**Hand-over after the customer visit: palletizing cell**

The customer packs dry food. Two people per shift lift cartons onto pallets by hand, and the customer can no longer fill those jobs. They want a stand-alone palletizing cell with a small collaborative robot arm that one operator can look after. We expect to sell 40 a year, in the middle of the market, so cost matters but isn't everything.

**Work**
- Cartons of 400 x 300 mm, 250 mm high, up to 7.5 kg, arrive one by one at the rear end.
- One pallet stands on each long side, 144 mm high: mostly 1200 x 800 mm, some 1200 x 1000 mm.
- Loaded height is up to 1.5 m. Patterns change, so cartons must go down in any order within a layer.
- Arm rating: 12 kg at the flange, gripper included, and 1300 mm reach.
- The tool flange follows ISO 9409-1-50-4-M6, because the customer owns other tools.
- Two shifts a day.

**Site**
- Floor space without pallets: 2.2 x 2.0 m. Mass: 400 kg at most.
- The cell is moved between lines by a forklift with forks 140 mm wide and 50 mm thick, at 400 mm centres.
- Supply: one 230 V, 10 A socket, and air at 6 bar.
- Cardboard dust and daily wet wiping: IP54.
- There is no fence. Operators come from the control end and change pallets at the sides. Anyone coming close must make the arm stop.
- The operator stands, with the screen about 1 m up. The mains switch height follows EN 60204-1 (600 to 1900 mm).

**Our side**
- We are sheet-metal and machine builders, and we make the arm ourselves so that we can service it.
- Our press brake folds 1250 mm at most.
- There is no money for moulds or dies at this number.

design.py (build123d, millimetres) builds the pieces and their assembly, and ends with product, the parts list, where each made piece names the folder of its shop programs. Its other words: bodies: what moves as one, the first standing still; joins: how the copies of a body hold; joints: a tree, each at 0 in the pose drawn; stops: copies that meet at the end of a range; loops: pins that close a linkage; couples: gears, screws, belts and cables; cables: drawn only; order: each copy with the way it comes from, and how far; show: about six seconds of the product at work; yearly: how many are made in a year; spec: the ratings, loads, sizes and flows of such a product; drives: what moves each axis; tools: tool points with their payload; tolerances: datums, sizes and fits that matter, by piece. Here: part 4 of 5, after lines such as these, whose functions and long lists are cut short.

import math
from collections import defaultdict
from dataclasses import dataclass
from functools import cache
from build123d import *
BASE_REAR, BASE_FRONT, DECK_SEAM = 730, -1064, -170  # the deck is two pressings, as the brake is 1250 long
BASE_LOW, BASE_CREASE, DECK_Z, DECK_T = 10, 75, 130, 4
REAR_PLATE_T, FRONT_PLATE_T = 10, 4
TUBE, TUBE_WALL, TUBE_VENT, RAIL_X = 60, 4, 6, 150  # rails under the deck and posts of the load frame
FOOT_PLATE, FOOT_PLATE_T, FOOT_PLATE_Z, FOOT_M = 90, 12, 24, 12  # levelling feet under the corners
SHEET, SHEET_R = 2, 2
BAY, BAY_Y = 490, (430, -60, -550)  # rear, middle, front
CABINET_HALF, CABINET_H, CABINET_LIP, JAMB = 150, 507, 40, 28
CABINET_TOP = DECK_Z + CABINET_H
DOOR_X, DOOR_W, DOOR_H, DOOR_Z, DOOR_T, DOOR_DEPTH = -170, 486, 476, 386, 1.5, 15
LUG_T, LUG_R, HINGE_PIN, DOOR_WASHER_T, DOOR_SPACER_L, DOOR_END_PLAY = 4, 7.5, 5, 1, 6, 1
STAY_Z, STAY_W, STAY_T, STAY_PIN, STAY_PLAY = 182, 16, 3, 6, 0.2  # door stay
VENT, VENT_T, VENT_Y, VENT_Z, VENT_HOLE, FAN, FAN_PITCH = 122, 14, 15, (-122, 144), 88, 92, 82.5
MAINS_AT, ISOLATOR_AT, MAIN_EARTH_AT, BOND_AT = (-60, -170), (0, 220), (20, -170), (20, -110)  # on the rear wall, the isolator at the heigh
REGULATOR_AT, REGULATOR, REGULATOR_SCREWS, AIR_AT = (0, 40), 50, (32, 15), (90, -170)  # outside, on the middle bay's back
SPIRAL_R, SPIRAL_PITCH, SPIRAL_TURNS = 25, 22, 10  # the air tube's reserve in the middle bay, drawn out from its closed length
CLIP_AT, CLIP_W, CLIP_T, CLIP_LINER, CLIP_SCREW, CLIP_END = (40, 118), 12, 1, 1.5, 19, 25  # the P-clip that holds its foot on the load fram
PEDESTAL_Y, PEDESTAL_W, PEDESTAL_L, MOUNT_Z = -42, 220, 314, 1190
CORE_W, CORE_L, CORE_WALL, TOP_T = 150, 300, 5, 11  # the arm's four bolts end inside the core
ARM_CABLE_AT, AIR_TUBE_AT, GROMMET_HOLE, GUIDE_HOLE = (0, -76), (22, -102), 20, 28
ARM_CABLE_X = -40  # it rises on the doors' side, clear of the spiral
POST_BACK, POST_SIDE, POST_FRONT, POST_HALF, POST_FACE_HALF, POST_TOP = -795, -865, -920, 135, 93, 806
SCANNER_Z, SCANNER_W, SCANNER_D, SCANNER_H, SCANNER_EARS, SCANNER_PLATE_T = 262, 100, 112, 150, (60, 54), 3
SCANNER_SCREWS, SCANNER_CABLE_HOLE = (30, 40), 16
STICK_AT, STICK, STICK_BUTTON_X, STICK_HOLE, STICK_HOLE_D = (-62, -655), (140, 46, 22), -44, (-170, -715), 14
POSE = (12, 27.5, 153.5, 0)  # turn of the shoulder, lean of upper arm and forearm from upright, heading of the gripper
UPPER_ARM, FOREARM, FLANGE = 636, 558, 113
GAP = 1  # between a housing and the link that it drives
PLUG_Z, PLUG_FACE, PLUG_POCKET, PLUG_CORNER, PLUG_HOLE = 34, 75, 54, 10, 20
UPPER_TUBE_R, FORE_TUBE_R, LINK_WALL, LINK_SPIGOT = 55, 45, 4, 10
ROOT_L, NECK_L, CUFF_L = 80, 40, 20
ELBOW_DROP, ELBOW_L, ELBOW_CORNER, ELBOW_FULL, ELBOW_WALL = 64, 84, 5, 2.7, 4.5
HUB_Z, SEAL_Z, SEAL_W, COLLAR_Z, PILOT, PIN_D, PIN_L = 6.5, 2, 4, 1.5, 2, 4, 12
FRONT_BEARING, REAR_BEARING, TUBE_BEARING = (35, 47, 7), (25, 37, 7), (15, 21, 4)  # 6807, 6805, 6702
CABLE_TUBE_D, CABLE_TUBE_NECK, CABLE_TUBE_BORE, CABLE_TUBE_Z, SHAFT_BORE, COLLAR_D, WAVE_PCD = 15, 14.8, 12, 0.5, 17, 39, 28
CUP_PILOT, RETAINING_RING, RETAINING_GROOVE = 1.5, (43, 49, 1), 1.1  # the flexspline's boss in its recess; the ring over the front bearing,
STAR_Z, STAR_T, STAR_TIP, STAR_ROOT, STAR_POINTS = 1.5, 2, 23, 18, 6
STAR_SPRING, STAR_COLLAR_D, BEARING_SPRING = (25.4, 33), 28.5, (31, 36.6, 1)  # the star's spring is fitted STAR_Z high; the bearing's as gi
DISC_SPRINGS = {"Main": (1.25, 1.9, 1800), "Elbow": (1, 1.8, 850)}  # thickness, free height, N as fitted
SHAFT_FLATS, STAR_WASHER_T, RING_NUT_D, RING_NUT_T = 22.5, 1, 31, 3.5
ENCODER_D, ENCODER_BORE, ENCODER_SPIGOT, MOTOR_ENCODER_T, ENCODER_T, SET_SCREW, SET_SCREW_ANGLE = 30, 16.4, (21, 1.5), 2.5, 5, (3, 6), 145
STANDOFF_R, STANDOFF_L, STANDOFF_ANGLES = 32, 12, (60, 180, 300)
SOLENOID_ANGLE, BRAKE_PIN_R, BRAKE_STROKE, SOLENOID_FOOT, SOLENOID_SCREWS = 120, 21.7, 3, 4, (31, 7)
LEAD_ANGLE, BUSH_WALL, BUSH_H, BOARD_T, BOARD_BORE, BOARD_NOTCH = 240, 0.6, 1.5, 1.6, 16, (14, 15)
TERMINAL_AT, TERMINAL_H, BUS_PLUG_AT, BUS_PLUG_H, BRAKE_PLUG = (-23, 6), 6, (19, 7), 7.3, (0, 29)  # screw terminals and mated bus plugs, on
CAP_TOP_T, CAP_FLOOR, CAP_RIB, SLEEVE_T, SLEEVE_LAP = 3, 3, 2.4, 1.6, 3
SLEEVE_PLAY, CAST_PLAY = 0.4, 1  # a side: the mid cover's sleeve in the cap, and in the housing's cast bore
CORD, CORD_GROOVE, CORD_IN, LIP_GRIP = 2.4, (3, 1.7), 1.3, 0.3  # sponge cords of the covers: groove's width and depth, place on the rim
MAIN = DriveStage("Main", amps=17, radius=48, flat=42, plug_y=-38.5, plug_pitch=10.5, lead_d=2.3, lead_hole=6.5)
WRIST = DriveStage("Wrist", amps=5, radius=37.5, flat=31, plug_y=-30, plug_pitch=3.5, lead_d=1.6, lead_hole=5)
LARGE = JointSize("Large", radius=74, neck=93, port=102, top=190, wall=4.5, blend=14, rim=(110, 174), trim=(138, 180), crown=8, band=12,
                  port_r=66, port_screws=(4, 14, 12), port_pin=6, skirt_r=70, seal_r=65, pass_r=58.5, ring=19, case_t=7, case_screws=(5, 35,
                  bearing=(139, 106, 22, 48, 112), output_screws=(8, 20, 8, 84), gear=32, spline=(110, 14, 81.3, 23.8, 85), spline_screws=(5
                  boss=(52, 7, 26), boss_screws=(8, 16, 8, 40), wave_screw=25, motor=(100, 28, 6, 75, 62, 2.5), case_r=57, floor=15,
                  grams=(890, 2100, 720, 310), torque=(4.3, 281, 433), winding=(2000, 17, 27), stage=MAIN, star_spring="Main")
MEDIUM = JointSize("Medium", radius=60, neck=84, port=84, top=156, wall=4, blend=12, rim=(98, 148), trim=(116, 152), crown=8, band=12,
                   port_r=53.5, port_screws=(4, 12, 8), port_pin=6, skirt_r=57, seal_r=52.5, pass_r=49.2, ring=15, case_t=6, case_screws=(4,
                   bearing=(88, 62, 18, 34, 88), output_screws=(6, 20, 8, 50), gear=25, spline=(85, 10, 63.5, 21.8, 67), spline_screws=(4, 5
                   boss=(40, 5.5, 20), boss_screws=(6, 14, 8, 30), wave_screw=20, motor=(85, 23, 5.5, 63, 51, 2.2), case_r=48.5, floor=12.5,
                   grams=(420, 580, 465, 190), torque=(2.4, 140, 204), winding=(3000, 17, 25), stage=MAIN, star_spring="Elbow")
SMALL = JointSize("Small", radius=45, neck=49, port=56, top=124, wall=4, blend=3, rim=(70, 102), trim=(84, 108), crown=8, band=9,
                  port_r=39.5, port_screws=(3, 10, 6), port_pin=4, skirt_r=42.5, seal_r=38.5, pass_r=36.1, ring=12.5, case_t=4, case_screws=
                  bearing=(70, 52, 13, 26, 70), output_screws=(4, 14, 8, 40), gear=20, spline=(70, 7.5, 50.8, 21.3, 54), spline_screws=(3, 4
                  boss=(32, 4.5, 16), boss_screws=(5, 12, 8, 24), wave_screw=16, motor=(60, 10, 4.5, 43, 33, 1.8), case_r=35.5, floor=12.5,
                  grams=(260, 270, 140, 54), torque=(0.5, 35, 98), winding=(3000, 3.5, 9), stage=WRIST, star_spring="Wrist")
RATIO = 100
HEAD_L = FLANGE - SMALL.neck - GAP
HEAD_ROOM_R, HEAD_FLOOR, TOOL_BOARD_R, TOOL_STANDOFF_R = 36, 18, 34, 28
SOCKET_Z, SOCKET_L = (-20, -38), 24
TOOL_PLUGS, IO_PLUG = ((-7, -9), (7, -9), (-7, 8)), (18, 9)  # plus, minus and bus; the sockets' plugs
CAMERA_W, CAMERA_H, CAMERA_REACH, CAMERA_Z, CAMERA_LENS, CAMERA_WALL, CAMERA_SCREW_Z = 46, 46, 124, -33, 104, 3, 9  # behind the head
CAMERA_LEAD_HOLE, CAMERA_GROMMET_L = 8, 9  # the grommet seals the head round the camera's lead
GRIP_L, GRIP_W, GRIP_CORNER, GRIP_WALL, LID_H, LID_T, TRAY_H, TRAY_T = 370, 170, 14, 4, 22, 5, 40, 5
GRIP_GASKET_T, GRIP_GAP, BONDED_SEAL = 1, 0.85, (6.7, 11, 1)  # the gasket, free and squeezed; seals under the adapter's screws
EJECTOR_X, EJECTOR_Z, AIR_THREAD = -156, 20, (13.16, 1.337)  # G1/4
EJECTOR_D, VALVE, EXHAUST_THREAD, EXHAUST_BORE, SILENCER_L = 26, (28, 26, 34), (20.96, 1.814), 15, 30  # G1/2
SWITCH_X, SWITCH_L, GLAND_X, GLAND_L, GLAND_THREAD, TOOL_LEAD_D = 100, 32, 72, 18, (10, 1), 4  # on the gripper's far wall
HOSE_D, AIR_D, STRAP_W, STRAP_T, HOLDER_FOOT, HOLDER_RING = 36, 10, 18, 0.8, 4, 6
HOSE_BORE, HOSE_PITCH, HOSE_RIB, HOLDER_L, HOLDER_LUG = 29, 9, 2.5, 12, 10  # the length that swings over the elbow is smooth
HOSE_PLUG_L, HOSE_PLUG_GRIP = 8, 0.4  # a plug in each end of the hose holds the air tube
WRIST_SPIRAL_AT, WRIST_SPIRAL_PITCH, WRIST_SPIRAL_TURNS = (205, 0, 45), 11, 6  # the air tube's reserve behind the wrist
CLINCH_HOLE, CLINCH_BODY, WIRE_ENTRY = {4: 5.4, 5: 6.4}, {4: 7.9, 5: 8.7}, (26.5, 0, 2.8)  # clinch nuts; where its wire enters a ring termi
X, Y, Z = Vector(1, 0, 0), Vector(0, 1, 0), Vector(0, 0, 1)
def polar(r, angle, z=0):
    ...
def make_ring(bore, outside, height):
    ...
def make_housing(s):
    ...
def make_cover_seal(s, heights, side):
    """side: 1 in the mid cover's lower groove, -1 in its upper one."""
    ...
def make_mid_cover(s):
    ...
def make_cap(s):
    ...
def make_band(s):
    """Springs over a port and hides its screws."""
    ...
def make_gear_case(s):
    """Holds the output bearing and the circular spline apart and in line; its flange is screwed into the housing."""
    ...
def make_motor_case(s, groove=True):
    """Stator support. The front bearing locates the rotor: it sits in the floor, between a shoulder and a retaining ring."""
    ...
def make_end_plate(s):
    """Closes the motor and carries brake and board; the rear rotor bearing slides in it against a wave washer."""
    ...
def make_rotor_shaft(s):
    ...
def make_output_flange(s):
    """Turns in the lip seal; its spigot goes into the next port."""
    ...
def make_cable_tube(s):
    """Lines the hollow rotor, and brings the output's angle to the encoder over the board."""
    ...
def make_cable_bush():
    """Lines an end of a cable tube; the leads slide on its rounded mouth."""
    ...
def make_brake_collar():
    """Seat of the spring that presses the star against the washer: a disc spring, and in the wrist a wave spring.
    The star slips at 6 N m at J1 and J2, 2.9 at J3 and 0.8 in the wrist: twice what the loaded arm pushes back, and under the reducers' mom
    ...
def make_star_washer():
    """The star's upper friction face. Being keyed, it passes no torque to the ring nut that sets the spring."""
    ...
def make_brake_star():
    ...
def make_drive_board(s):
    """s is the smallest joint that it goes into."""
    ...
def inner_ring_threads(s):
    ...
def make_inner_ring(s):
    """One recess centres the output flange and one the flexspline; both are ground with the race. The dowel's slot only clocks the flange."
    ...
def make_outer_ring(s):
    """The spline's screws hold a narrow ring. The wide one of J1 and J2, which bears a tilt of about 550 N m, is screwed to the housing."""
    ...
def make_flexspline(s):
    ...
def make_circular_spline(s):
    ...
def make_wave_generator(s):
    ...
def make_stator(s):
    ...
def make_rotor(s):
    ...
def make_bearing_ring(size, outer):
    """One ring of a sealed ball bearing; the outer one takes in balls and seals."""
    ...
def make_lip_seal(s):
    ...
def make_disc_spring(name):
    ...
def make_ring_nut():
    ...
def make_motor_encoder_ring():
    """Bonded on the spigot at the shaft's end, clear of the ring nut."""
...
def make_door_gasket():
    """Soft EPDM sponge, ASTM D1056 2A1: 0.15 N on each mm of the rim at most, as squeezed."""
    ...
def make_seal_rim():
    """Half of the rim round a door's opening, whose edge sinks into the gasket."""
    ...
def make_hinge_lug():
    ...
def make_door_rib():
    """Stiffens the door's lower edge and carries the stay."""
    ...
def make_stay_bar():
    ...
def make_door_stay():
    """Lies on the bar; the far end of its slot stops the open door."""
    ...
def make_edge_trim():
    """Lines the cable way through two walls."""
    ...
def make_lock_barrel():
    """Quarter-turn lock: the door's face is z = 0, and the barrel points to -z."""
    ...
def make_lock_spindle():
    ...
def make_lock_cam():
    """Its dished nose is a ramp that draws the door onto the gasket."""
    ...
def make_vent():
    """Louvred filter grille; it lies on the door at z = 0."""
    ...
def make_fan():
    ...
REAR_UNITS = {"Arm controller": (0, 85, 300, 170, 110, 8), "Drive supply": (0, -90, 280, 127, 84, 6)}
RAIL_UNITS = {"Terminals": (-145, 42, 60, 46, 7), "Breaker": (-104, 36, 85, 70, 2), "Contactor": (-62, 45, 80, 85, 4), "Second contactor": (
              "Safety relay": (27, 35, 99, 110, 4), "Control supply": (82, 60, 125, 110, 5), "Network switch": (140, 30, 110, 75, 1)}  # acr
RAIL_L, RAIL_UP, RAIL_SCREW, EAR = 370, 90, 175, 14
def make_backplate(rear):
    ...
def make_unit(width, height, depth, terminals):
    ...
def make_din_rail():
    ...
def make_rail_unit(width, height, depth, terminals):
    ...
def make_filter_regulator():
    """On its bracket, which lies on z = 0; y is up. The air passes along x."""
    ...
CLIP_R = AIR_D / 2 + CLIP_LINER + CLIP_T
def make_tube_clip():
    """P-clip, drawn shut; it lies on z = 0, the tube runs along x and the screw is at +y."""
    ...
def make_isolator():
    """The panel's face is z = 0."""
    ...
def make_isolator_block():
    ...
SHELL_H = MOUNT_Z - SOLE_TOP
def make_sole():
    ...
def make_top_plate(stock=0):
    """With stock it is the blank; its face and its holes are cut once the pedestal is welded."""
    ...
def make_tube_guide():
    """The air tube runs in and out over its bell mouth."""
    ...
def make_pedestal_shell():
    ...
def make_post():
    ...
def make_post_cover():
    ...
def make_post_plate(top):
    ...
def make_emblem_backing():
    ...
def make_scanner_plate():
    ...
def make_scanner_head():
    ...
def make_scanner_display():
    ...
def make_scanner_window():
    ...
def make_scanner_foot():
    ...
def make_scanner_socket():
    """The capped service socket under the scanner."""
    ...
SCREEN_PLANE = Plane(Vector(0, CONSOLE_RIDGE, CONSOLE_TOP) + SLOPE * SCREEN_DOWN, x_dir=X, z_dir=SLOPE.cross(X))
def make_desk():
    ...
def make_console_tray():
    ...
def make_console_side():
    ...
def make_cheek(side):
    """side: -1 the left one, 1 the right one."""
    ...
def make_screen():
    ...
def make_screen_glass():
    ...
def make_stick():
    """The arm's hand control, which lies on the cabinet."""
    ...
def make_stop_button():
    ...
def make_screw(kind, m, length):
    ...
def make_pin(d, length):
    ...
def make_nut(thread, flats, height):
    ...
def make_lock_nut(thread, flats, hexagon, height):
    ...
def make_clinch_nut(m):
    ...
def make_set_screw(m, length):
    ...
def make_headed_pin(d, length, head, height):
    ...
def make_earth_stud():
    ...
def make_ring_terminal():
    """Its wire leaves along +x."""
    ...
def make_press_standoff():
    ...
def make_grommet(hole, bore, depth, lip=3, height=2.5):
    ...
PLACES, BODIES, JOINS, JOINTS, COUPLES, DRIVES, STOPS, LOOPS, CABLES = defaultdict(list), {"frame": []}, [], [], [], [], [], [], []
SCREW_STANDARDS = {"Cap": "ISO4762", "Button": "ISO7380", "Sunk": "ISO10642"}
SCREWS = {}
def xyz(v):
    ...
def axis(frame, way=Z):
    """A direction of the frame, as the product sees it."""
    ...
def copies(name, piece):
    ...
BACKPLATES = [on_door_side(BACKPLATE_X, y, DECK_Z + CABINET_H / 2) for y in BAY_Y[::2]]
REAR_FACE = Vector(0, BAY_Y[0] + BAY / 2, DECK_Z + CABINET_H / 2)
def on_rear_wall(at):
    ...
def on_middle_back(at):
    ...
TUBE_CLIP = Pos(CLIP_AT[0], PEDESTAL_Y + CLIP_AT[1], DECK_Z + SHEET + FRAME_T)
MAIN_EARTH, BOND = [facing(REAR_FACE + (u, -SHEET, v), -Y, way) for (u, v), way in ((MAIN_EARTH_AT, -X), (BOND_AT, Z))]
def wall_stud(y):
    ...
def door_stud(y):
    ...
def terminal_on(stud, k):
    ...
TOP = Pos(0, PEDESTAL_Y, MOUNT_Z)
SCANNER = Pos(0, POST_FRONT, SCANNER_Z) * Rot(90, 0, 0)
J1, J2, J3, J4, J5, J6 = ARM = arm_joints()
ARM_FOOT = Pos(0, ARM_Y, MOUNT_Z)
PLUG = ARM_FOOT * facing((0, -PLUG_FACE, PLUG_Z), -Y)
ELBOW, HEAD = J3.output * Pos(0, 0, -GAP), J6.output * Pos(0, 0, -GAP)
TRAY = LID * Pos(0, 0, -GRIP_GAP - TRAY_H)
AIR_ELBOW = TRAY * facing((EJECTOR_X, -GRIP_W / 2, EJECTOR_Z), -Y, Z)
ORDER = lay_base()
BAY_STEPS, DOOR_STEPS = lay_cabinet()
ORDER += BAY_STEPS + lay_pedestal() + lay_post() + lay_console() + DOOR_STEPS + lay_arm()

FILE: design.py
# ================================================================ cables and air
# 230 V 10 A, from the mains cord: isolator, terminals, residual-current breaker; then the control supply, and through two contactors in series the drive supply.
#   The cord's earth core ends on a stud of its own by the gland. From the stud beside it go wires to the drive supply and to the earth terminals, and from those
#   to the control supply and to a stud in each bay and on each door; nothing outside the cabinet has over 48 V.
# 48 V 32 A, from the drive supply: arm controller, arm cable, and a pair of 2.5 mm2 PTFE wires from joint to joint, whose eyes lie on one another on each board's
#   50 A screw terminals. The controller shares out the speeds so that the bus stays under 30 A, and its chopper takes what the motors give back.
#   Each drive board has fuses for its bridge and its logic, the bridge for its motor (at peak 27 A at J1 and J2, 25 A at J3, 9 A in the wrist), the switch
#   for its brake solenoid and the readers of both encoder rings. The controller stores which turn J1 and J6 are on when the brakes fall in.
# 48 V 1 A, the safety line: from the drive supply through a fuse terminal and both channels of the safety relay, then along the bus lead, which links the boards.
#   It alone feeds the gate drivers and the brake solenoids.
# 24 V 10 A, from the control supply: arm controller, safety relay, network switch, panel PC and fan; the scanner through the safety relay's cable.
# 24 V 1.5 A, from the tool board, for both tool sockets together: two outputs to the vacuum valve, and two inputs, one of them for the vacuum switch.
# 5 V: the camera has a shielded USB lead of its own from the controller, unbroken from the arm plug on.
# The stop button and the scanner go to the safety relay in two channels; it stops the arm through the controller, then opens the safety line and both contactors,
#   whose mirror contacts it watches: the bridges go dead and the brakes fall in, whatever the boards' controllers do.
# Air, 6 bar: filter regulator, inlet, spiral, the blue tube in the corrugated hose, wrist spiral, vacuum valve, ejector. Without power the valve stays open; without air the
#   ejector's flaps keep the chamber's vacuum, and the vacuum switch has the carton set down. The blow-off valve fills the chamber in 0.2 s to let go.
BLACK, GREY, RED, BLUE, NAVY, EARTH = "black rubber", "grey plastic", "red plastic", "#4aa3e8 plastic", "#1b2433 plastic", "#9acd32 plastic"
LEAD_PITCH, ARCH = 3.1, 17.3  # the leads side by side; how high they arch over a drive board


@dataclass(frozen=True)
class Lane:
    """One of the four leads that run through the arm: two by two in the cable tubes, and in a row in the ports."""
    d: float
    finish: str
    square: tuple
    row: float

    in_tube = property(lambda n: Vector(*n.square) * LEAD_PITCH / 2)
    in_port = property(lambda n: n.row * LEAD_PITCH)


PLUS, MINUS, BUS, USB = Lane(2.9, RED, (-1, -1), -1.5), Lane(2.9, BLACK, (-1, 1), 1.5), Lane(3, GREY, (1, -1), 0.5), Lane(3, NAVY, (1, 1), -0.5)


def via(body, frame, *stations):
    """Stations of a cable, each a point and a direction in the frame."""
    return [[body, xyz((frame * Pos(p)).position), xyz(axis(frame, Vector(way).normalized()))] for p, way in stations]


def backward(stations):
    return [[body, p, xyz(-Vector(way))] for body, p, way in reversed(stations)]


def cable(d, finish, stations):
    CABLES.append({"d": d, "finish": finish, "through": stations})


def through_tube(j, lane):
    return via(j.output_body, j.housing, (lane.in_tube - Z * (GAP + 2), Z), (lane.in_tube + Z * (j.size.tube_top + BUSH_H), Z))


def port_rise(s):
    """How far from the axis the leads come up past the board."""
    return min(s.case_r + 3.5, s.radius - s.wall - SLEEVE_PLAY - SLEEVE_T - 2)


def through_port(j, lane):
    s, y, x = j.size, lane.in_port, j.size.case_r + 3
    return via(j.housing_body, j.housing, ((s.port - 3, y, s.neck), -X), ((x, y, s.neck + 14), Z), ((port_rise(s), y, s.plate_top - 2), Z), ((port_rise(s), y, s.board_top + BUS_PLUG_H), Z))


def over_board(j, *stations):
    return via(j.housing_body, j.housing * Pos(0, 0, j.size.board_top), *stations)


def into_plug(j, x, side):
    """From where the bus lead comes up, over and down through its upright plug."""
    plug = Vector(BUS_PLUG_AT[0], side * BUS_PLUG_AT[1])
    start = Vector(x, side * LEAD_PITCH / 2)
    return over_board(j, ((start + plug) / 2 + Z * ARCH, plug - start), (plug + Z * BUS_PLUG_H, -Z), (plug, -Z))

def onto_terminal(j, side):
    """The wire ends in an eye that is cranked up from the screw terminal."""
    return over_board(j, ((TERMINAL_AT[0], side * TERMINAL_AT[1], TERMINAL_H), (-1, 0, -1.5)))


def tube_lead(j, lane):
    """In through the output's cable tube, to the board."""
    side = lane.square[1]
    return through_tube(j, lane) + (into_plug(j, lane.in_tube.X, side) if lane is BUS else over_board(j, ((-11, side * 5, ARCH), (-1, side * 0.35, 0))) + onto_terminal(j, side))


def port_lead(j, lane):
    """In through the port and up beside the motor, to the board."""
    side, x = math.copysign(1, lane.row), port_rise(j.size)
    across = over_board(j, ((x - 9, side * 10, ARCH), (-1, side * 0.5, 0)), ((-8, side * 12, ARCH), -X))
    return through_port(j, lane) + (into_plug(j, x, side) if lane is BUS else across + onto_terminal(j, side))


def through_joint(j):
    """The camera's lead: in through the cable tube, over the board and out through the port."""
    return through_tube(j, USB) + over_board(j, ((11, 1, ARCH), X), ((port_rise(j.size) - 10, -1, ARCH), X)) + backward(through_port(j, USB))


def motor_lead(s, k):
    """From the winding, through end plate and board, and over to its terminal, which it comes to from the axis."""
    stage = s.stage
    root = polar(s.lead_r, LEAD_ANGLE) + polar(0.59 * stage.lead_d, 120 * k + 90)
    pin = Vector(stage.plug_pitch * (k - 1), stage.plug_y, s.board_top)
    if stage is WRIST:
        last = [(pin + (-5, 11, 12 + 1.7 * k), (1, 0.4, 0)), (pin + (0, 12.5, 7.5), -Z), (pin + (0, 7.5, 2.7), -Y), (pin + Z * 2.7, -Y)]
    else:
        last = [(pin + (-6 - 3 * k, 14, 17 + 2.4 * k), (1, 0.5, 0)), (pin + (0, 9, 12), (0, -1, -0.9)), (pin + Z * TERMINAL_H, (0, -1, -0.5))]
    return [(root + Z * (s.stack_z + s.motor[1] + s.motor[2]), Z), (root + Z * s.plate_top, Z), (root + Z * (s.board_top + 5), Z), *last]


def lay_harness():
    tool_board = HEAD_FLOOR - HEAD_L + STANDOFF_L + BOARD_T
    from_plug = lambda lane: via("frame", ARM_FOOT, ((lane.in_port, -PLUG_FACE + 2, PLUG_Z), Y), ((lane.in_port, -30, PLUG_Z), Y))
    round_elbow = lambda lane: via("forearm", ELBOW, ((ELBOW_L - 20, lane.in_port, -ELBOW_DROP), X))
    for lane, end in zip((PLUS, MINUS, BUS), TOOL_PLUGS):
        tube, port = lambda j: tube_lead(j, lane), lambda j: port_lead(j, lane)
        for stations in (from_plug(lane) + tube(J1), backward(port(J1)) + tube(J2), backward(port(J2)) + port(J3), backward(tube(J3)) + round_elbow(lane) + port(J4), backward(tube(J4)) + port(J5),
                         backward(tube(J5)) + port(J6), backward(tube(J6)) + via("tool", HEAD, ((*end, tool_board + TERMINAL_H * (lane is not BUS)), -Z))):
            cable(lane.d, lane.finish, stations)
    to_camera = via("tool", HEAD, ((1, 14, -18), (0, 1, -0.7)), ((0, SMALL.radius + CAMERA_WALL - CAMERA_GROMMET_L, CAMERA_Z), Y), ((0, CAMERA_LENS - 14.5, CAMERA_Z), Y))
    cable(USB.d, USB.finish, from_plug(USB) + through_joint(J1) + through_joint(J2) + backward(through_joint(J3)) + round_elbow(USB)
          + backward(through_joint(J4)) + backward(through_joint(J5)) + backward(through_joint(J6)) + to_camera)
    for j in ARM:
        for k, finish in enumerate((BLACK, RED, BLUE)):
            cable(j.size.stage.lead_d, finish, via(j.housing_body, j.housing, *motor_lead(j.size, k)))
        for k, finish in ((-1, RED), (1, BLACK)):
            cable(1, finish, over_board(j, (polar(BRAKE_PIN_R + 2, SOLENOID_ANGLE - 13, 5 + k), polar(1, 40)), ((BRAKE_PLUG[0] + 0.6 * k, BRAKE_PLUG[1], 0), -Z)))
    for z, y, side, board in zip(SOCKET_Z, (IO_PLUG[1], -IO_PLUG[1]), (-Z, Z), (tool_board, tool_board - BOARD_T)):
        cable(2, GREY, via("tool", HEAD, ((SMALL.radius - 8, 0, z), -X), ((IO_PLUG[0], y, board), side)))


def lay_gripper_leads():
    """From the tool sockets, behind the head and over the gripper's far wall: the upper one to the vacuum switch, the lower one through the gland to the valve."""
    mouth, wall = SMALL.radius + SOCKET_L, GRIP_W / 2
    to_valve = [((GLAND_X, wall - GRIP_WALL, EJECTOR_Z), -Y), ((GLAND_X - 25, wall - 25, EJECTOR_Z + 5), -X), ((-90, -30, 40), (-1, -0.6, 0)), ((EJECTOR_X + 8, GRIP_WALL + 0.75 * VALVE[2] - wall, 43), -X)]
    for z, x, length, inside in zip(SOCKET_Z, (SWITCH_X, GLAND_X), (SWITCH_L, GLAND_L), ([], to_valve)):
        cable(TOOL_LEAD_D, BLACK, via("tool", HEAD, ((mouth, 0, z), X), ((mouth + 12, 13, z), Y), ((mouth - 6, 50, z - 8), (-0.1, 1, -0.5)))
              + via("tool", TRAY, ((x, wall + length + 20, EJECTOR_Z + 25), -Z), ((x, wall + length, EJECTOR_Z), -Y), *inside))


def terminal(unit, k=0, row=-1):
    """The two stations by which a cable ends in a unit's terminal."""
    if unit in RAIL_UNITS:
        (u, width, height, depth, count), v, frame = RAIL_UNITS[unit], RAIL_UP, BACKPLATES[1]
        v += row * (height / 2 - 12)
    else:
        (u, v, width, height, depth, count), frame = REAR_UNITS[unit], BACKPLATES[0]
        v += 14 - height / 2
    u += (k - (count - 1) / 2) * width / (count + 0.5)
    return via("frame", frame, ((u, v, max(depth, 110) + 12), -Z), ((u, v, depth - 6), -Z))


def wire(d, finish, start, end):
    """From one end to the other, through the cable way of each wall between; both ends are given as arriving."""
    y0, y1, lane = start[0][1][1], end[0][1][1], len(CABLES) % 15
    walls = sorted((y - BAY / 2 for y in BAY_Y if min(y0, y1) < y - BAY / 2 < max(y0, y1)), reverse=y1 < y0)
    x, z, way = -40 + 13 * (lane % 3), DECK_Z + CABINET_H / 2 + 13 * (lane // 3 - 2), Y * math.copysign(1, y1 - y0)
    between = [((x, y, z), way) for y in walls]
    if not walls:
        a, b = Vector(start[0][1]), Vector(end[0][1])
        between = [(Vector(min(a.X, b.X, 0) - 25, (a.Y + b.Y) / 2, (a.Z + b.Z) / 2), b - a)]
    cable(d, finish, backward(start) + via("frame", Pos(), *between) + end)


def fixed(*stations):
    return via("frame", Pos(), *stations)


def up_the_post(x):
    y = (POST_BACK + POST_FRONT) / 2
    return fixed(((x, y, DECK_Z + CABINET_H / 2 + 80), Z), ((x, y, POST_TOP + 5), Z))


def up_the_pedestal():
    """The arm's cable, beside the spiral's way and across to its grommet."""
    x, y = ARM_CABLE_AT[0], PEDESTAL_Y + ARM_CABLE_AT[1]
    return fixed(((ARM_CABLE_X, y, CABINET_TOP - 80), Z), ((ARM_CABLE_X, y, MOUNT_Z - 110), Z), ((x, y, MOUNT_Z - 20), Z), ((x, y, MOUNT_Z + 2), Z))


def lay_cabinet_wiring():
    isolator = lambda x: via("frame", on_rear_wall(ISOLATOR_AT), ((x, 0, -90), Z), ((x, 0, -57), Z))
    cable(10, BLACK, via("frame", on_rear_wall(MAINS_AT), ((0, 0, 45), -Z), ((0, 0, -20), -Z)) + fixed(((-40, REAR_FACE.Y - 140, REAR_FACE.Z), Z)) + isolator(-14))
    wire(8, BLACK, isolator(0), terminal("Terminals", 0))
    crimped = lambda body, stud, k: via(body, terminal_on(stud, k) * Pos(WIRE_ENTRY), ((20, 0, 0), -X), ((-6, 0, 0), -X))
    cable(3.5, EARTH, via("frame", on_rear_wall(MAINS_AT), ((2, 0, -8), -Z), ((22, 0, -38), (1, 0, -0.1))) + crimped("frame", MAIN_EARTH, 0))
    wire(3.5, EARTH, crimped("frame", BOND, 0), terminal("Drive supply", 1))
    wire(3.5, EARTH, crimped("frame", BOND, 1), terminal("Terminals", 4, 1))
    wire(3.5, EARTH, terminal("Terminals", 5, 1), terminal("Control supply", 1))
    for k, y in enumerate(BAY_Y):
        wire(3.5, EARTH, terminal("Terminals", 4 + k), crimped("frame", wall_stud(y), 0))
        slack = fixed((wall_stud(y).position + (-15, 40, -130), (-0.5, 1, 0)))
        cable(3.5, EARTH, backward(crimped("frame", wall_stud(y), 1)) + slack + crimped(f"door {k + 1}", door_stud(y), 0))
    for d, finish, start, end in ((6, BLACK, ("Terminals", 0, 1), ("Breaker", 0, 1)), (6, BLACK, ("Breaker", 0), ("Contactor", 1)), (5, BLACK, ("Breaker", 1), ("Control supply", 0)),
                                  (6, BLACK, ("Contactor", 1, 1), ("Second contactor", 1, 1)), (8, BLACK, ("Second contactor", 1), ("Drive supply", 0)), (9, RED, ("Drive supply", 5), ("Arm controller", 7)),
                                  (3, RED, ("Drive supply", 4), ("Terminals", 2)), (3, RED, ("Terminals", 2, 1), ("Safety relay", 1, 1)), (3, RED, ("Safety relay", 1), ("Arm controller", 3)),
                                  (5, GREY, ("Control supply", 0, 1), ("Arm controller", 6)), (4, GREY, ("Control supply", 1, 1), ("Safety relay", 0, 1)), (4, GREY, ("Control supply", 2, 1), ("Network switch", 0, 1)),
                                  (4, GREY, ("Safety relay", 3, 1), ("Contactor", 0, 1)), (4, GREY, ("Safety relay", 2), ("Second contactor", 0)),
                                  (5, GREY, ("Safety relay", 2, 1), ("Arm controller", 5)), (5, BLUE, ("Network switch", 0), ("Arm controller", 4))):
        wire(d, finish, terminal(*start), terminal(*end))
    wire(11, BLACK, terminal("Arm controller", 2), up_the_pedestal() + via("frame", PLUG, ((0, 0, 24), -Z), ((0, 0, 0), -Z)))
    for x, start in ((-10, ("Control supply", 3, 1)), (10, ("Network switch", 0))):
        wire(5, GREY, terminal(*start), up_the_post(x) + via("frame", SCREEN_PLANE.location, ((x, 0, -45), Z)))
    wire(7, BLACK, terminal("Safety relay", 0), via("frame", SCANNER, ((0, SCANNER_SCREWS[1], -30), Z), ((0, SCANNER_SCREWS[1], SCANNER_PLATE_T), Z)))
    lead = Vector(STICK_AT[0] - STICK[0] / 2, STICK_AT[1], CABINET_TOP + STICK[2] / 2)
    wire(6, BLACK, terminal("Safety relay", 3), up_the_post(-25) + fixed(((-90, -790, POST_TOP + 60), (-1, 1, 0)), ((*STICK_HOLE, POST_TOP + 10), -Z), ((*STICK_HOLE, POST_TOP - 40), -Z),
                                                                         (lead + (-55, -10, 45), (0, 0.4, -1)), (lead, X)))
    for k, finish in ((3, RED), (4, BLACK)):
        fan = Vector(DOOR_X + DOOR_T + 20, BAY_Y[0] + VENT_Y - FAN / 2, DOOR_Z + VENT_Z[0] + 3 * k)
        wire(2, finish, terminal("Control supply", k, 1), fixed(((-80, BAY_Y[0] - 180, fan.Z), (-1, 0.6, 0))) + via("door 1", Pos(), (fan + (10, -60, 0), Y), (fan, Y)))


def hose_loop():
    """The slack length of hose over the elbow."""
    return (via("upper arm", J2.port, UPPER_HOSE[-1]) + via("forearm", ELBOW, ((-42, -68, -85), (0.1, 0.25, -1)), ((-25, -5, -150), (0.3, 1, -0.1)))
            + via("forearm", ELBOW * elbow_frame(), FORE_HOSE[0]))


def through_the_hose():
    way = hose_way(UPPER_HOSE)
    return via("upper arm", J2.port, *[(way @ (k / 10), way % (k / 10)) for k in range(10)]) + hose_loop() + via("forearm", ELBOW * elbow_frame(), FORE_HOSE[1])


def spiral(body, frame, turns, pitch):
    """A self-retracting length of the tube, heat-set round the frame's z; it starts on the frame's x."""
    return via(body, frame, *[(polar(SPIRAL_R, 90 * k, pitch * k / 4), polar(2 * math.pi * SPIRAL_R, 90 * k + 90, pitch)) for k in range(4 * turns + 1)])


def air_to_arm():
    """The spiral leans from its clip toward the tube guide. As J1 and J2 turn it stretches up into the pedestal's core, and then draws the tube back."""
    clip = TUBE_CLIP * Pos(0, 0, CLIP_R)
    lean = math.degrees(math.atan2(CLIP_AT[1] - SPIRAL_R - AIR_TUBE_AT[1], MOUNT_Z - clip.position.Z))
    foot = clip * Rot(lean, 0, 0) * Pos(-CLIP_W / 2 - 2, -SPIRAL_R) * Rot(0, 0, 90)
    tail = via("frame", foot * Pos(0, 0, SPIRAL_TURNS * SPIRAL_PITCH), ((0, SPIRAL_R, SPIRAL_R), (-1, 0, 1.5)), (Z * 5 * SPIRAL_R, Z))
    return via("frame", clip, (X * CLIP_W, -X)) + spiral("frame", foot, SPIRAL_TURNS, SPIRAL_PITCH) + tail + via("frame", TOP * Pos(AIR_TUBE_AT), (-Z * (TOP_T + 2), Z), (Z * 2, Z))


def air_to_gripper():
    """The service loop behind the wrist, with a spiral that opens as J4, J5 and J6 wind the tube round it"""
    wrist = ELBOW * Pos(FOREARM, 0) * Rot(0, 0, POSE[2] - 90)  # z is J4's axis, and y is up
    coil, length = wrist * Pos(WRIST_SPIRAL_AT), WRIST_SPIRAL_TURNS * WRIST_SPIRAL_PITCH
    back = via("forearm", coil, ((2 * SPIRAL_R, -SPIRAL_R / 2, length / 2), -Z))
    return (via("forearm", ELBOW, ((565, 95, -60), (0.5, 0.7, 0.5))) + spiral("forearm", coil * Rot(0, 0, -90), WRIST_SPIRAL_TURNS, WRIST_SPIRAL_PITCH) + back
            + via("forearm", ELBOW, ((610, 95, -105), (-0.3, -0.8, -0.5))) + via("tool", AIR_ELBOW, ((85, 0, 16), -X), ((30, 0, 16), -X)))


def lay_air():
    """Polyurethane tube 10 x 6.5; its two spirals serve the whole travel of the joints."""
    ports, inlet = on_middle_back(REGULATOR_AT) * Pos(0, 0, SHEET + REGULATOR / 2), on_middle_back(AIR_AT)
    cable(AIR_D, BLUE, via("frame", ports, ((-REGULATOR / 2 - 45, 0, 0), X), ((-REGULATOR / 2, 0, 0), X)))
    cable(AIR_D, BLUE, via("frame", ports, ((REGULATOR / 2, 0, 0), X)) + via("frame", inlet, ((0, 110, 50), -Y), ((0, 35, 60), -Y), ((0, 0, 18), -Z)))
    cable(AIR_D, BLUE, via("frame", inlet, ((0, 0, 18), -Z), ((0, 0, -20), -Z)) + air_to_arm() + through_the_hose() + air_to_gripper())


lay_harness()
lay_gripper_leads()
lay_cabinet_wiring()
lay_air()
cable(HOSE_D - 1, NAVY, hose_loop())


if __name__ == "__main__":
    assembly = Compound(children=[
        *copies("Rear deck", make_deck(DECK_SEAM, DECK_REAR)),  # Rear deck
        *copies("Front deck", make_deck(DECK_FRONT, DECK_SEAM)),  # Front deck
        *copies("Rear plate", make_base_end(REAR_PLATE_T, rear_plate_bores())),  # Rear plate
        *copies("Front plate", make_base_end(FRONT_PLATE_T)),  # Front plate
        *copies("Rail", make_tube(TUBE, TUBE, TUBE_WALL, DECK_REAR - DECK_FRONT, tube_vent_bores())),  # Rail
        *copies("Frame pad", make_frame_plate(tap=True)),  # Frame pad
        *copies("Fork channel", make_fork_channel()),  # Fork channel
        *copies("Deck nut", make_nut(8, 14, 6.5)),  # Deck nut
        *copies("Foot plate", make_foot_plate()),  # Foot plate
        *copies("Levelling foot", make_levelling_foot()),  # Levelling foot
        *copies("Foot sleeve", make_ring(12.6, 17.2, FOOT_PLATE_Z - BASE_LOW)),  # Foot sleeve
        *copies("Beam", make_beam()),  # Beam
        *copies("Beam cap", make_beam_cap()),  # Beam cap
        *copies("Beam pad", make_beam_pad()),  # Beam pad
        *copies("End bay", make_bay(middle=False)),  # End bay
        *copies("Rear wall", make_bay_wall(rear=True)),  # Rear wall
        *copies("Bay wall", make_bay_wall(rear=False)),  # Bay wall
        *copies("Hinge lug", make_hinge_lug()),  # Hinge lug
        *copies("Bottom hinge pin", make_headed_pin(HINGE_PIN, 10, 8.8, 3)),  # Bottom hinge pin
        *copies("Stay bar", make_stay_bar()),  # Stay bar
        *copies("Seal rim", make_seal_rim()),  # Seal rim
        *copies("Earth stud", make_earth_stud()),  # Earth stud
        *copies("Ring terminal", make_ring_terminal()),  # Ring terminal
        *copies("Lock nut M6", make_lock_nut(6, 10, 5.2, 7)),  # Lock nut M6
        *copies("Press standoff", make_press_standoff()),  # Press standoff
        *copies("Rear backplate", make_backplate(rear=True)),  # Rear backplate
        *copies("Arm controller", make_unit(*REAR_UNITS["Arm controller"][2:])),  # Arm controller
        *copies("Drive supply", make_unit(*REAR_UNITS["Drive supply"][2:])),  # Drive supply
        *copies("Isolator handle", make_isolator()),  # Isolator handle
        *copies("Isolator", make_isolator_block()),  # Isolator
        *copies("Mains gland", make_socket(20, 24, 24, 10)),  # Mains gland
        *copies("Panel nut", make_nut(20, 24, 5)),  # Panel nut
        *copies("Air inlet", make_socket(20, 24, 18, 10)),  # Air inlet
        *copies("Tube clip", make_tube_clip()),  # Tube clip
        *copies("Edge trim", make_edge_trim()),  # Edge trim
        *copies("Vent door", make_door(vents=True)),  # Vent door
        *copies("Door gasket", make_door_gasket()),  # Door gasket
        *copies("Door rib", make_door_rib()),  # Door rib
        *copies("Stay rivet", make_headed_pin(STAY_PIN, 12, 10.5, 3.6)),  # Stay rivet
        *copies("Door stay", make_door_stay()),  # Door stay
        *copies("Pin 6x16", make_pin(6, 16)),  # Pin 6x16
        *copies("Lock barrel", make_lock_barrel()),  # Lock barrel
        *copies("Lock spindle", make_lock_spindle()),  # Lock spindle
        *copies("Lock cam", make_lock_cam()),  # Lock cam
        *copies("Vent", make_vent()),  # Vent
        *copies("Fan", make_fan()),  # Fan
        *copies("Top hinge pin", make_headed_pin(HINGE_PIN, 20, 8, 1.6)),  # Top hinge pin
        *copies("Door washer", make_ring(5.3, 10, DOOR_WASHER_T)),  # Door washer
        *copies("Door spacer", make_ring(5.3, 10, DOOR_SPACER_L)),  # Door spacer
        *copies("Middle bay", make_bay(middle=True)),  # Middle bay
        *copies("Frame plate", make_frame_plate()),  # Frame plate
        *copies("Frame post", make_tube(TUBE, TUBE, TUBE_WALL, FRAME_POST_L, tube_vent_bores())),  # Frame post
        *copies("Door", make_door(vents=False)),  # Door
        *copies("Front backplate", make_backplate(rear=False)),  # Front backplate
        *copies("Filter regulator", make_filter_regulator()),  # Filter regulator
        *copies("DIN rail", make_din_rail()),  # DIN rail
        *copies("Terminals", make_rail_unit(*RAIL_UNITS["Terminals"][1:])),  # Terminals
        *copies("Breaker", make_rail_unit(*RAIL_UNITS["Breaker"][1:])),  # Breaker
        *copies("Contactor", make_rail_unit(*RAIL_UNITS["Contactor"][1:])),  # Contactor
        *copies("Second contactor", make_rail_unit(*RAIL_UNITS["Second contactor"][1:])),  # Second contactor
        *copies("Safety relay", make_rail_unit(*RAIL_UNITS["Safety relay"][1:])),  # Safety relay
        *copies("Control supply", make_rail_unit(*RAIL_UNITS["Control supply"][1:])),  # Control supply
        *copies("Network switch", make_rail_unit(*RAIL_UNITS["Network switch"][1:])),  # Network switch
        *copies("Sole", make_sole()),  # Sole
        *copies("Pedestal core", make_tube(CORE_W, CORE_L, CORE_WALL, SHELL_H - TOP_T)),  # Pedestal core
        *copies("Top plate", make_top_plate()),  # Top plate
        *copies("Grommet", make_grommet(GROMMET_HOLE, 13, TOP_T)),  # Grommet
        *copies("Tube guide", make_tube_guide()),  # Tube guide
        *copies("Pedestal shell", make_pedestal_shell()),  # Pedestal shell
        *copies("Post", make_post()),  # Post
        *copies("Post foot", make_post_plate(top=False)),  # Post foot
        *copies("Post head", make_post_plate(top=True)),  # Post head
        *copies("Clinch nut M4", make_clinch_nut(4)),  # Clinch nut M4
        *copies("Scanner head", make_scanner_head()),  # Scanner head
        *copies("Scanner window", make_scanner_window()),  # Scanner window
        *copies("Scanner foot", make_scanner_foot()),  # Scanner foot
        *copies("Scanner display", make_scanner_display()),  # Scanner display
        *copies("Scanner socket", make_scanner_socket()),  # Scanner socket
        *copies("Scanner plate", make_scanner_plate()),  # Scanner plate
        *copies("Post cover", make_post_cover()),  # Post cover
        *copies("Clinch nut M5", make_clinch_nut(5)),  # Clinch nut M5
        *copies("Emblem backing", make_emblem_backing()),  # Emblem backing
        *copies("Console tray", make_console_tray()),  # Console tray
        *copies("Console side", make_console_side()),  # Console side
        *copies("Console grommet", make_grommet(STICK_HOLE_D, 6.2, 4)),  # Console grommet
        *copies("Left cheek", make_cheek(-1)),  # Left cheek
        *copies("Right cheek", make_cheek(1)),  # Right cheek
        *copies("Panel PC", make_screen()),  # Panel PC
        *copies("Screen glass", make_screen_glass()),  # Screen glass
        *copies("Desk", make_desk()),  # Desk
        *copies("Hand control", make_stick()),  # Hand control
        *copies("Stop button", make_stop_button()),  # Stop button
        *copies("Arm base", make_arm_base()),  # Arm base
        *copies("Pin 8x20", make_pin(8, 20)),  # Pin 8x20
        *copies("Arm washer", make_ring(10.5, 20, 2)),  # Arm washer
        *copies("Arm plug", make_arm_plug()),  # Arm plug
        *copies("Large outer ring", make_outer_ring(LARGE)),  # Large outer ring
        *copies("Large inner ring", make_inner_ring(LARGE)),  # Large inner ring
        *copies("Large flexspline", make_flexspline(LARGE)),  # Large flexspline
        *copies("Large motor case", make_motor_case(LARGE)),  # Large motor case
        *copies("Large end plate", make_end_plate(LARGE)),  # Large end plate
        *copies("Large stator", make_stator(LARGE)),  # Large stator
        *copies("Large rotor shaft", make_rotor_shaft(LARGE)),  # Large rotor shaft
        *copies("Large rotor", make_rotor(LARGE)),  # Large rotor
        *copies("Large wave generator", make_wave_generator(LARGE)),  # Large wave generator
        *copies("Front bearing outer ring", make_bearing_ring(FRONT_BEARING, outer=True)),  # Front bearing outer ring
        *copies("Front bearing inner ring", make_bearing_ring(FRONT_BEARING, outer=False)),  # Front bearing inner ring

        *copies("Rear bearing outer ring", make_bearing_ring(REAR_BEARING, outer=True)),  # Rear bearing outer ring
        *copies("Rear bearing inner ring", make_bearing_ring(REAR_BEARING, outer=False)),  # Rear bearing inner ring
        *copies("Tube bearing outer ring", make_bearing_ring(TUBE_BEARING, outer=True)),  # Tube bearing outer ring
        *copies("Tube bearing inner ring", make_bearing_ring(TUBE_BEARING, outer=False)),  # Tube bearing inner ring
        *copies("Main lead bush", make_lead_bush(MAIN)),  # Main lead bush
        *copies("Bearing spring", make_ring(*BEARING_SPRING)),  # Bearing spring
        *copies("Large gear case", make_gear_case(LARGE)),  # Large gear case
        *copies("Large circular spline", make_circular_spline(LARGE)),  # Large circular spline
        *copies("Large housing", make_housing(LARGE)),  # Large housing
        *copies("Large lip seal", make_lip_seal(LARGE)),  # Large lip seal
        *copies("Large output flange", make_output_flange(LARGE)),  # Large output flange
        *copies("Large cable tube", make_cable_tube(LARGE)),  # Large cable tube
        *copies("Pin 4x12", make_pin(4, 12)),  # Pin 4x12
        *copies("Cable bush", make_cable_bush()),  # Cable bush
        *copies("Retaining ring", make_ring(*RETAINING_RING)),  # Retaining ring
        *copies("Brake collar", make_brake_collar()),  # Brake collar
        *copies("Main star spring", make_disc_spring("Main")),  # Main star spring
        *copies("Elbow star spring", make_disc_spring("Elbow")),  # Elbow star spring
        *copies("Brake star", make_brake_star()),  # Brake star
        *copies("Star washer", make_star_washer()),  # Star washer
        *copies("Ring nut", make_ring_nut()),  # Ring nut
        *copies("Motor encoder ring", make_motor_encoder_ring()),  # Motor encoder ring
        *copies("Brake solenoid", make_solenoid()),  # Brake solenoid
        *copies("Brake pin", make_brake_pin()),  # Brake pin
        *copies("Standoff", make_standoff()),  # Standoff
        *copies("Main drive board", make_drive_board(MEDIUM)),  # Main drive board
        *copies("Output encoder ring", make_output_encoder_ring()),  # Output encoder ring
        *copies("Set screw", make_set_screw(*SET_SCREW)),  # Set screw
        *copies("Large mid cover", make_mid_cover(LARGE)),  # Large mid cover
        *copies("Large rim seal", make_cover_seal(LARGE, LARGE.rim, 1)),  # Large rim seal
        *copies("Large cap seal", make_cover_seal(LARGE, LARGE.trim, -1)),  # Large cap seal
        *copies("Large cap", make_cap(LARGE)),  # Large cap
        *copies("Large bright band", make_band(LARGE)),  # Large bright band
        *copies("Upper root", make_link_end(LARGE, ROOT_L, UPPER_TUBE_R)),  # Upper root
        *copies("Upper tube", make_link_tube(UPPER_TUBE_R, UPPER_TUBE_L)),  # Upper tube
        *copies("Upper neck", make_link_end(MEDIUM, NECK_L, UPPER_TUBE_R)),  # Upper neck
        *copies("Large band", make_band(LARGE)),  # Large band
        *copies("Medium outer ring", make_outer_ring(MEDIUM)),  # Medium outer ring
        *copies("Medium inner ring", make_inner_ring(MEDIUM)),  # Medium inner ring
        *copies("Medium flexspline", make_flexspline(MEDIUM)),  # Medium flexspline
        *copies("Medium motor case", make_motor_case(MEDIUM)),  # Medium motor case
        *copies("Medium end plate", make_end_plate(MEDIUM)),  # Medium end plate
        *copies("Medium stator", make_stator(MEDIUM)),  # Medium stator
        *copies("Medium rotor shaft", make_rotor_shaft(MEDIUM)),  # Medium rotor shaft
        *copies("Medium rotor", make_rotor(MEDIUM)),  # Medium rotor
        *copies("Medium wave generator", make_wave_generator(MEDIUM)),  # Medium wave generator
        *copies("Medium gear case", make_gear_case(MEDIUM)),  # Medium gear case
        *copies("Medium circular spline", make_circular_spline(MEDIUM)),  # Medium circular spline
        *copies("Medium housing", make_housing(MEDIUM)),  # Medium housing
        *copies("Medium lip seal", make_lip_seal(MEDIUM)),  # Medium lip seal
        *copies("Medium output flange", make_output_flange(MEDIUM)),  # Medium output flange
        *copies("Medium cable tube", make_cable_tube(MEDIUM)),  # Medium cable tube
        *copies("Medium mid cover", make_mid_cover(MEDIUM)),  # Medium mid cover
        *copies("Medium rim seal", make_cover_seal(MEDIUM, MEDIUM.rim, 1)),  # Medium rim seal
        *copies("Medium cap seal", make_cover_seal(MEDIUM, MEDIUM.trim, -1)),  # Medium cap seal
        *copies("Medium cap", make_cap(MEDIUM)),  # Medium cap
        *copies("Medium band", make_band(MEDIUM)),  # Medium band
        *copies("Upper hose", make_hose(UPPER_HOSE)),  # Upper hose
        *copies("Upper hose holder", make_hose_holder(UPPER_TUBE_R)),  # Upper hose holder
        *copies("Hose plug", make_grommet(HOSE_BORE + HOSE_PLUG_GRIP, AIR_D, HOSE_PLUG_L)),  # Hose plug
        *copies("Upper strap", make_strap(UPPER_TUBE_R)),  # Upper strap
        *copies("Lock nut M4", make_lock_nut(4, 7, 3.2, 5)),  # Lock nut M4
        *copies("Elbow", make_elbow()),  # Elbow
        *copies("Forearm tube", make_link_tube(FORE_TUBE_R, FORE_TUBE_L)),  # Forearm tube
        *copies("Forearm cuff", make_link_end(SMALL, CUFF_L, FORE_TUBE_R)),  # Forearm cuff
        *copies("Small outer ring", make_outer_ring(SMALL)),  # Small outer ring
        *copies("Small inner ring", make_inner_ring(SMALL)),  # Small inner ring
        *copies("Small flexspline", make_flexspline(SMALL)),  # Small flexspline
        *copies("Small motor case", make_motor_case(SMALL)),  # Small motor case
        *copies("Small end plate", make_end_plate(SMALL)),  # Small end plate
        *copies("Small stator", make_stator(SMALL)),  # Small stator
        *copies("Small rotor shaft", make_rotor_shaft(SMALL)),  # Small rotor shaft
        *copies("Small rotor", make_rotor(SMALL)),  # Small rotor
        *copies("Small wave generator", make_wave_generator(SMALL)),  # Small wave generator
        *copies("Wrist lead bush", make_lead_bush(WRIST)),  # Wrist lead bush
        *copies("Small gear case", make_gear_case(SMALL)),  # Small gear case
        *copies("Small circular spline", make_circular_spline(SMALL)),  # Small circular spline
        *copies("Small housing", make_housing(SMALL)),  # Small housing
        *copies("Small lip seal", make_lip_seal(SMALL)),  # Small lip seal
        *copies("Small output flange", make_output_flange(SMALL)),  # Small output flange
        *copies("Small cable tube", make_cable_tube(SMALL)),  # Small cable tube
        *copies("Wrist star spring", make_ring(STAR_SPRING[0], RING_NUT_D, STAR_Z)),  # Wrist star spring
        *copies("Wrist drive board", make_drive_board(SMALL)),  # Wrist drive board
        *copies("Small mid cover", make_mid_cover(SMALL)),  # Small mid cover
        *copies("Small rim seal", make_cover_seal(SMALL, SMALL.rim, 1)),  # Small rim seal
        *copies("Small cap seal", make_cover_seal(SMALL, SMALL.trim, -1)),  # Small cap seal
        *copies("Small cap", make_cap(SMALL)),  # Small cap
        *copies("Small band", make_band(SMALL)),  # Small band
        *copies("Forearm hose", make_hose(FORE_HOSE)),  # Forearm hose
        *copies("Forearm hose holder", make_hose_holder(FORE_TUBE_R)),  # Forearm hose holder
        *copies("Forearm strap", make_strap(FORE_TUBE_R)),  # Forearm strap
        *copies("Small bright band", make_band(SMALL)),  # Small bright band
        *copies("Tool head", make_tool_head()),  # Tool head
        *copies("Pin 6x12", make_pin(6, 12)),  # Pin 6x12
        *copies("Tool board", make_tool_board()),  # Tool board
        *copies("Tool socket", make_socket(8, 11, SOCKET_L, 8)),  # Tool socket
        *copies("Camera housing", make_camera_housing()),  # Camera housing
        *copies("Camera grommet", make_grommet(CAMERA_LEAD_HOLE, USB.d, CAMERA_GROMMET_L, 1, 1.5)),  # Camera grommet
        *copies("Camera", make_camera()),  # Camera
        *copies("Gripper tray", make_gripper_tray()),  # Gripper tray
        *copies("Vacuum valve", make_vacuum_valve()),  # Vacuum valve
        *copies("Ejector", make_ejector()),  # Ejector
        *copies("Air elbow", make_air_elbow()),  # Air elbow
        *copies("Silencer", make_silencer()),  # Silencer
        *copies("Vacuum switch", make_vacuum_switch()),  # Vacuum switch
        *copies("Gripper gland", make_socket(GLAND_THREAD[0], 13, GLAND_L, 6, TOOL_LEAD_D)),  # Gripper gland
        *copies("Suction cup", make_suction_cup()),  # Suction cup
        *copies("Gripper gasket", make_gripper_gasket()),  # Gripper gasket
        *copies("Adapter", make_adapter()),  # Adapter
        *copies("Gripper lid", make_gripper_lid()),  # Gripper lid
        *copies("Bonded seal", make_ring(*BONDED_SEAL)),  # Bonded seal
        *copies("Button screw M3x8", make_screw("Button", 3, 8)),  # Button screw M3x8
        *copies("Button screw M4x6", make_screw("Button", 4, 6)),  # Button screw M4x6
        *copies("Button screw M4x8", make_screw("Button", 4, 8)),  # Button screw M4x8
        *copies("Button screw M4x10", make_screw("Button", 4, 10)),  # Button screw M4x10
        *copies("Button screw M4x16", make_screw("Button", 4, 16)),  # Button screw M4x16
        *copies("Button screw M4x35", make_screw("Button", 4, 35)),  # Button screw M4x35
        *copies("Button screw M5x8", make_screw("Button", 5, 8)),  # Button screw M5x8
        *copies("Button screw M5x10", make_screw("Button", 5, 10)),  # Button screw M5x10
        *copies("Button screw M5x12", make_screw("Button", 5, 12)),  # Button screw M5x12
        *copies("Cap screw M3x6", make_screw("Cap", 3, 6)),  # Cap screw M3x6
        *copies("Cap screw M3x8", make_screw("Cap", 3, 8)),  # Cap screw M3x8
        *copies("Cap screw M3x10", make_screw("Cap", 3, 10)),  # Cap screw M3x10
        *copies("Cap screw M3x12", make_screw("Cap", 3, 12)),  # Cap screw M3x12
        *copies("Cap screw M3x16", make_screw("Cap", 3, 16)),  # Cap screw M3x16
        *copies("Cap screw M3x20", make_screw("Cap", 3, 20)),  # Cap screw M3x20
        *copies("Cap screw M3x25", make_screw("Cap", 3, 25)),  # Cap screw M3x25
        *copies("Cap screw M3x45", make_screw("Cap", 3, 45)),  # Cap screw M3x45
        *copies("Cap screw M4x14", make_screw("Cap", 4, 14)),  # Cap screw M4x14
        *copies("Cap screw M4x16", make_screw("Cap", 4, 16)),  # Cap screw M4x16
        *copies("Cap screw M4x50", make_screw("Cap", 4, 50)),  # Cap screw M4x50
        *copies("Cap screw M5x12", make_screw("Cap", 5, 12)),  # Cap screw M5x12
        *copies("Cap screw M5x35", make_screw("Cap", 5, 35)),  # Cap screw M5x35
        *copies("Cap screw M5x40", make_screw("Cap", 5, 40)),  # Cap screw M5x40
        *copies("Cap screw M6x14", make_screw("Cap", 6, 14)),  # Cap screw M6x14
        *copies("Cap screw M6x20", make_screw("Cap", 6, 20)),  # Cap screw M6x20
        *copies("Cap screw M8x10", make_screw("Cap", 8, 10)),  # Cap screw M8x10
        *copies("Cap screw M8x16", make_screw("Cap", 8, 16)),  # Cap screw M8x16
        *copies("Cap screw M8x20", make_screw("Cap", 8, 20)),  # Cap screw M8x20
        *copies("Cap screw M10x16", make_screw("Cap", 10, 16)),  # Cap screw M10x16
        *copies("Cap screw M10x25", make_screw("Cap", 10, 25)),  # Cap screw M10x25
        *copies("Cap screw M12x30", make_screw("Cap", 12, 30)),  # Cap screw M12x30
        *copies("Sunk screw M3x10", make_screw("Sunk", 3, 10)),  # Sunk screw M3x10
        *copies("Sunk screw M4x10", make_screw("Sunk", 4, 10)),  # Sunk screw M4x10
        *copies("Sunk screw M4x12", make_screw("Sunk", 4, 12)),  # Sunk screw M4x12
        *copies("Sunk screw M4x14", make_screw("Sunk", 4, 14)),  # Sunk screw M4x14
        *copies("Sunk screw M4x30", make_screw("Sunk", 4, 30)),  # Sunk screw M4x30
        *copies("Sunk screw M6x20", make_screw("Sunk", 6, 20)),  # Sunk screw M6x20
    ])


# ================================================================ the product
STEEL, ALLOY, CASTING = "stainless steel 304", "aluminium 6061-T6", "aluminium A356"
CLINCH_STEEL, STANDOFF_STEEL = "stainless steel 17-4PH", "stainless steel 420"  # the hardened types for stainless sheet: nuts to 90 HRB, standoffs to 88
BRUSHED, ARM_PAINT, COVER_PAINT = "stainless steel", "#566a82 paint", "#c9ced4 paint"


def made(material, finish, *names, **more):
    return {name: {"folder": name.lower().replace(" ", "_"), "material": material, "finish": finish} | more for name in names}


def bought(name, finish=None, material=None, grams=None, threads=None, **more):
    return {key: value for key, value in {"bought": name, "finish": finish, "material": material, "grams": grams, "threads": threads, **more}.items() if value}


def thread(male, d, pitch, start, end):
    return [{"male": male, "d": d, "pitch": pitch, "from": [0, 0, start], "to": [0, 0, end]}]


def tapped_holes(bores):
    return [{"male": False, "d": b.d, "pitch": b.pitch, "from": xyz(b.at), "to": xyz(b.at + b.along * b.depth)} for b in bores]


def bearing_pieces(name, code, size, grams):
    title = f"ball bearing {code}, {size[0]} x {size[1]} x {size[2]}"
    return {f"{name} {ring} ring": bought(title, "steel", "bearing steel 100Cr6", round(grams * share, 1)) for ring, share in (("outer", 0.65), ("inner", 0.35))}


def joint_pieces(s):
    n, (gear, bearing, stator, rotor) = s.name, s.grams
    reducer = f"strain wave reducer, high-torque cup set size {s.gear}, ratio {RATIO}"
    roller = f"crossed roller bearing {s.bearing[0]} x {s.bearing[2]}, with mounting holes and pilots to order"
    motor = f"frameless motor {s.motor[0]} x {s.motor[1]}, {s.torque[0]} N m, wound to order for 48 V, {s.winding[0]} rpm, {s.winding[1]} A, {s.winding[2]} A at peak"
    cord = bought(f"ring of {CORD} mm soft EPDM sponge cord, spliced to length, 0.15 N a mm as fitted", "black rubber", "foam")
    return (made(CASTING, ARM_PAINT, n + " housing") | made("PA12", ARM_PAINT, n + " cap") | made("PA12", COVER_PAINT, n + " mid cover") | made("PA12", ARM_PAINT, n + " band", flexible=True)
            | made(ALLOY, "aluminium", n + " gear case", n + " motor case", n + " end plate", n + " output flange") | made("stainless steel 303", BRUSHED, n + " rotor shaft") | made(STEEL, BRUSHED, n + " cable tube") | {
        n + " flexspline": bought(reducer, "steel", "alloy steel 42CrMo4", round(0.2 * gear)),
        n + " circular spline": bought(reducer, "steel", "alloy steel 42CrMo4", round(0.45 * gear)),
        n + " wave generator": bought(reducer, "steel", "alloy steel 42CrMo4", round(0.35 * gear)),
        n + " outer ring": bought(roller, "steel", "bearing steel 100Cr6", round(0.52 * bearing)),
        n + " inner ring": bought(roller, "steel", "bearing steel 100Cr6", round(0.48 * bearing), tapped_holes(inner_ring_threads(s))),
        n + " stator": bought(motor, "copper", "electrical steel M270-35A", stator),
        n + " rotor": bought(motor, "blackened steel", "steel C45", rotor),
        n + " lip seal": bought(f"shaft seal {2 * s.seal_r:g} x {2 * s.skirt_r:g} x {SEAL_W}, NBR, made to order", "black rubber", "rubber NBR"),
        n + " rim seal": cord, n + " cap seal": cord})


SCANNER_NAME, PANEL_NAME, STICK_NAME = "safety laser scanner, 270 degrees, 24 V 5 W", "panel PC with 17 inch touchscreen, 24 V 45 W", "hand control with emergency stop, two channels, 24 V"
LOCK_NAME, SOLENOID_NAME = "quarter-turn cabinet lock, 8 mm square, with its own stops", f"brake solenoid 48 V 3 W, spring applied, {BRAKE_STROKE} mm stroke"
HOSE_NAME = f"corrugated conduit, {HOSE_D} outside, {HOSE_BORE} inside"
PIECES = (
    made(STEEL, BRUSHED, "Rear deck", "Front deck", "Rear plate", "Front plate", "Rail", "Frame pad", "Fork channel", "Foot plate", "Foot sleeve", "Beam", "Beam cap", "End bay", "Middle bay", "Bay wall", "Rear wall", "Hinge lug",
         "Frame plate", "Frame post", "Door", "Vent door", "Pedestal core", "Top plate", "Pedestal shell", "Post", "Post foot", "Post head", "Post cover", "Emblem backing", "Console tray", "Console side", "Desk",
         "Seal rim", "Door rib", "Door stay", "Stay bar", "Brake collar") | made("steel C45", "blackened steel", "Brake star") | made("phosphor bronze", "bronze", "Star washer")
    | made(STEEL, "black paint", "Sole", "Scanner plate") | made("mild steel S235", "zinc steel", "Rear backplate", "Front backplate") | made("foam", "black rubber", "Door gasket")
    | made("HDPE", "black plastic", "Left cheek", "Right cheek") | made(CASTING, COVER_PAINT, "Arm base") | made(CASTING, ARM_PAINT, "Elbow")
    | made(ALLOY, ARM_PAINT, "Upper root", "Upper tube", "Upper neck", "Forearm tube", "Forearm cuff") | made(ALLOY, "aluminium", "Tool head", "Adapter", "Gripper tray") | made(ALLOY, "black paint", "Gripper lid")
    | made("rubber NBR", "black rubber", "Gripper gasket") | made("PA12", COVER_PAINT, "Camera housing") | made("PA12", "black plastic", "Upper hose holder", "Forearm hose holder")
    | made("FR4", "green plastic", "Main drive board", "Wrist drive board", "Tool board")
    | joint_pieces(LARGE) | joint_pieces(MEDIUM) | joint_pieces(SMALL)
    | made("PA12", COVER_PAINT, "Large bright band", folder="large_band", flexible=True) | made("PA12", COVER_PAINT, "Small bright band", folder="small_band", flexible=True)
    | bearing_pieces("Front bearing", "6807-2RS C3", FRONT_BEARING, 29) | bearing_pieces("Rear bearing", "6805-2RS C3", REAR_BEARING, 22) | bearing_pieces("Tube bearing", "6702-2RS", TUBE_BEARING, 3.5)
    | {name: bought(f"{SCREW_STANDARDS[kind]} M{m}x{length}") for name, (kind, m, length) in SCREWS.items()}
    | {name: bought("ISO2338 " + name[4:]) for name in ("Pin 4x12", "Pin 6x12", "Pin 6x16", "Pin 8x20")}
    | {name + " star spring": bought(f"disc spring {STAR_SPRING[1]} x {STAR_SPRING[0]} x {t}, made to order, free {free} high, {newtons} N at {STAR_Z}", "blackened steel", "spring steel")
       for name, (t, free, newtons) in DISC_SPRINGS.items()}
    | {stage.name + " lead bush": bought(f"nylon cable bush for a {stage.lead_hole} mm hole", "white plastic", "PA6") for stage in (MAIN, WRIST)} | {
        "Wrist star spring": bought(f"wave spring {RING_NUT_D} x {STAR_SPRING[0]}, made to order, free 2.5 high, 200 N at {STAR_Z}", "steel", "spring steel", 1.1),
        "Retaining ring": bought(f"spiral retaining ring for a {FRONT_BEARING[1]} mm bore, {RETAINING_RING[2]} mm thick", "steel", "spring steel", flexible=True),
        "Ring nut": bought("self-locking ring nut M25 x 1, 4 N m prevailing torque", "blackened steel", "steel C45", threads=thread(False, 25, 1, 0, RING_NUT_T)),
        "Bearing spring": bought(f"wave spring washer for bearing 6805, {BEARING_SPRING[1]} x {BEARING_SPRING[0]} x 0.4, 60 N", "steel", "spring steel", 0.9),
        "Motor encoder ring": bought(f"axial nonius magnet ring {ENCODER_D}, 32 pole pairs of 1.28 mm, on a steel cap with bore {ENCODER_SPIGOT[0]}", "blackened steel", "stainless steel 430", 7),
        "Output encoder ring": bought(f"axial nonius magnet ring {ENCODER_D}, 32 pole pairs of 1.28 mm, on a steel hub with bore {CABLE_TUBE_NECK}", "blackened steel", "stainless steel 430", 19,
                                      tapped_holes(encoder_hub_threads())),
        "Set screw": bought("ISO4026 M{}x{}".format(*SET_SCREW)),
        "Brake solenoid": bought(SOLENOID_NAME, "zinc steel", "mild steel S235", 18),
        "Brake pin": bought(SOLENOID_NAME, "steel", "steel C45", 3),
        "Standoff": bought(f"hexagon standoff M3 x {STANDOFF_L}, male and female", "brass", "brass C360", 2.2, thread(True, 3, 0.5, 0, -4.5) + thread(False, 3, 0.5, STANDOFF_L, STANDOFF_L - 7)),
        "Arm washer": bought("ISO7089 M10"),
        "Arm plug": bought("circular hybrid connector M20, 48 V 35 A, with bus contacts and a shielded USB insert, keyed and locking", "black plastic", "zinc", 60, thread(True, PLUG_HOLE, 1.5, 0, -9)),
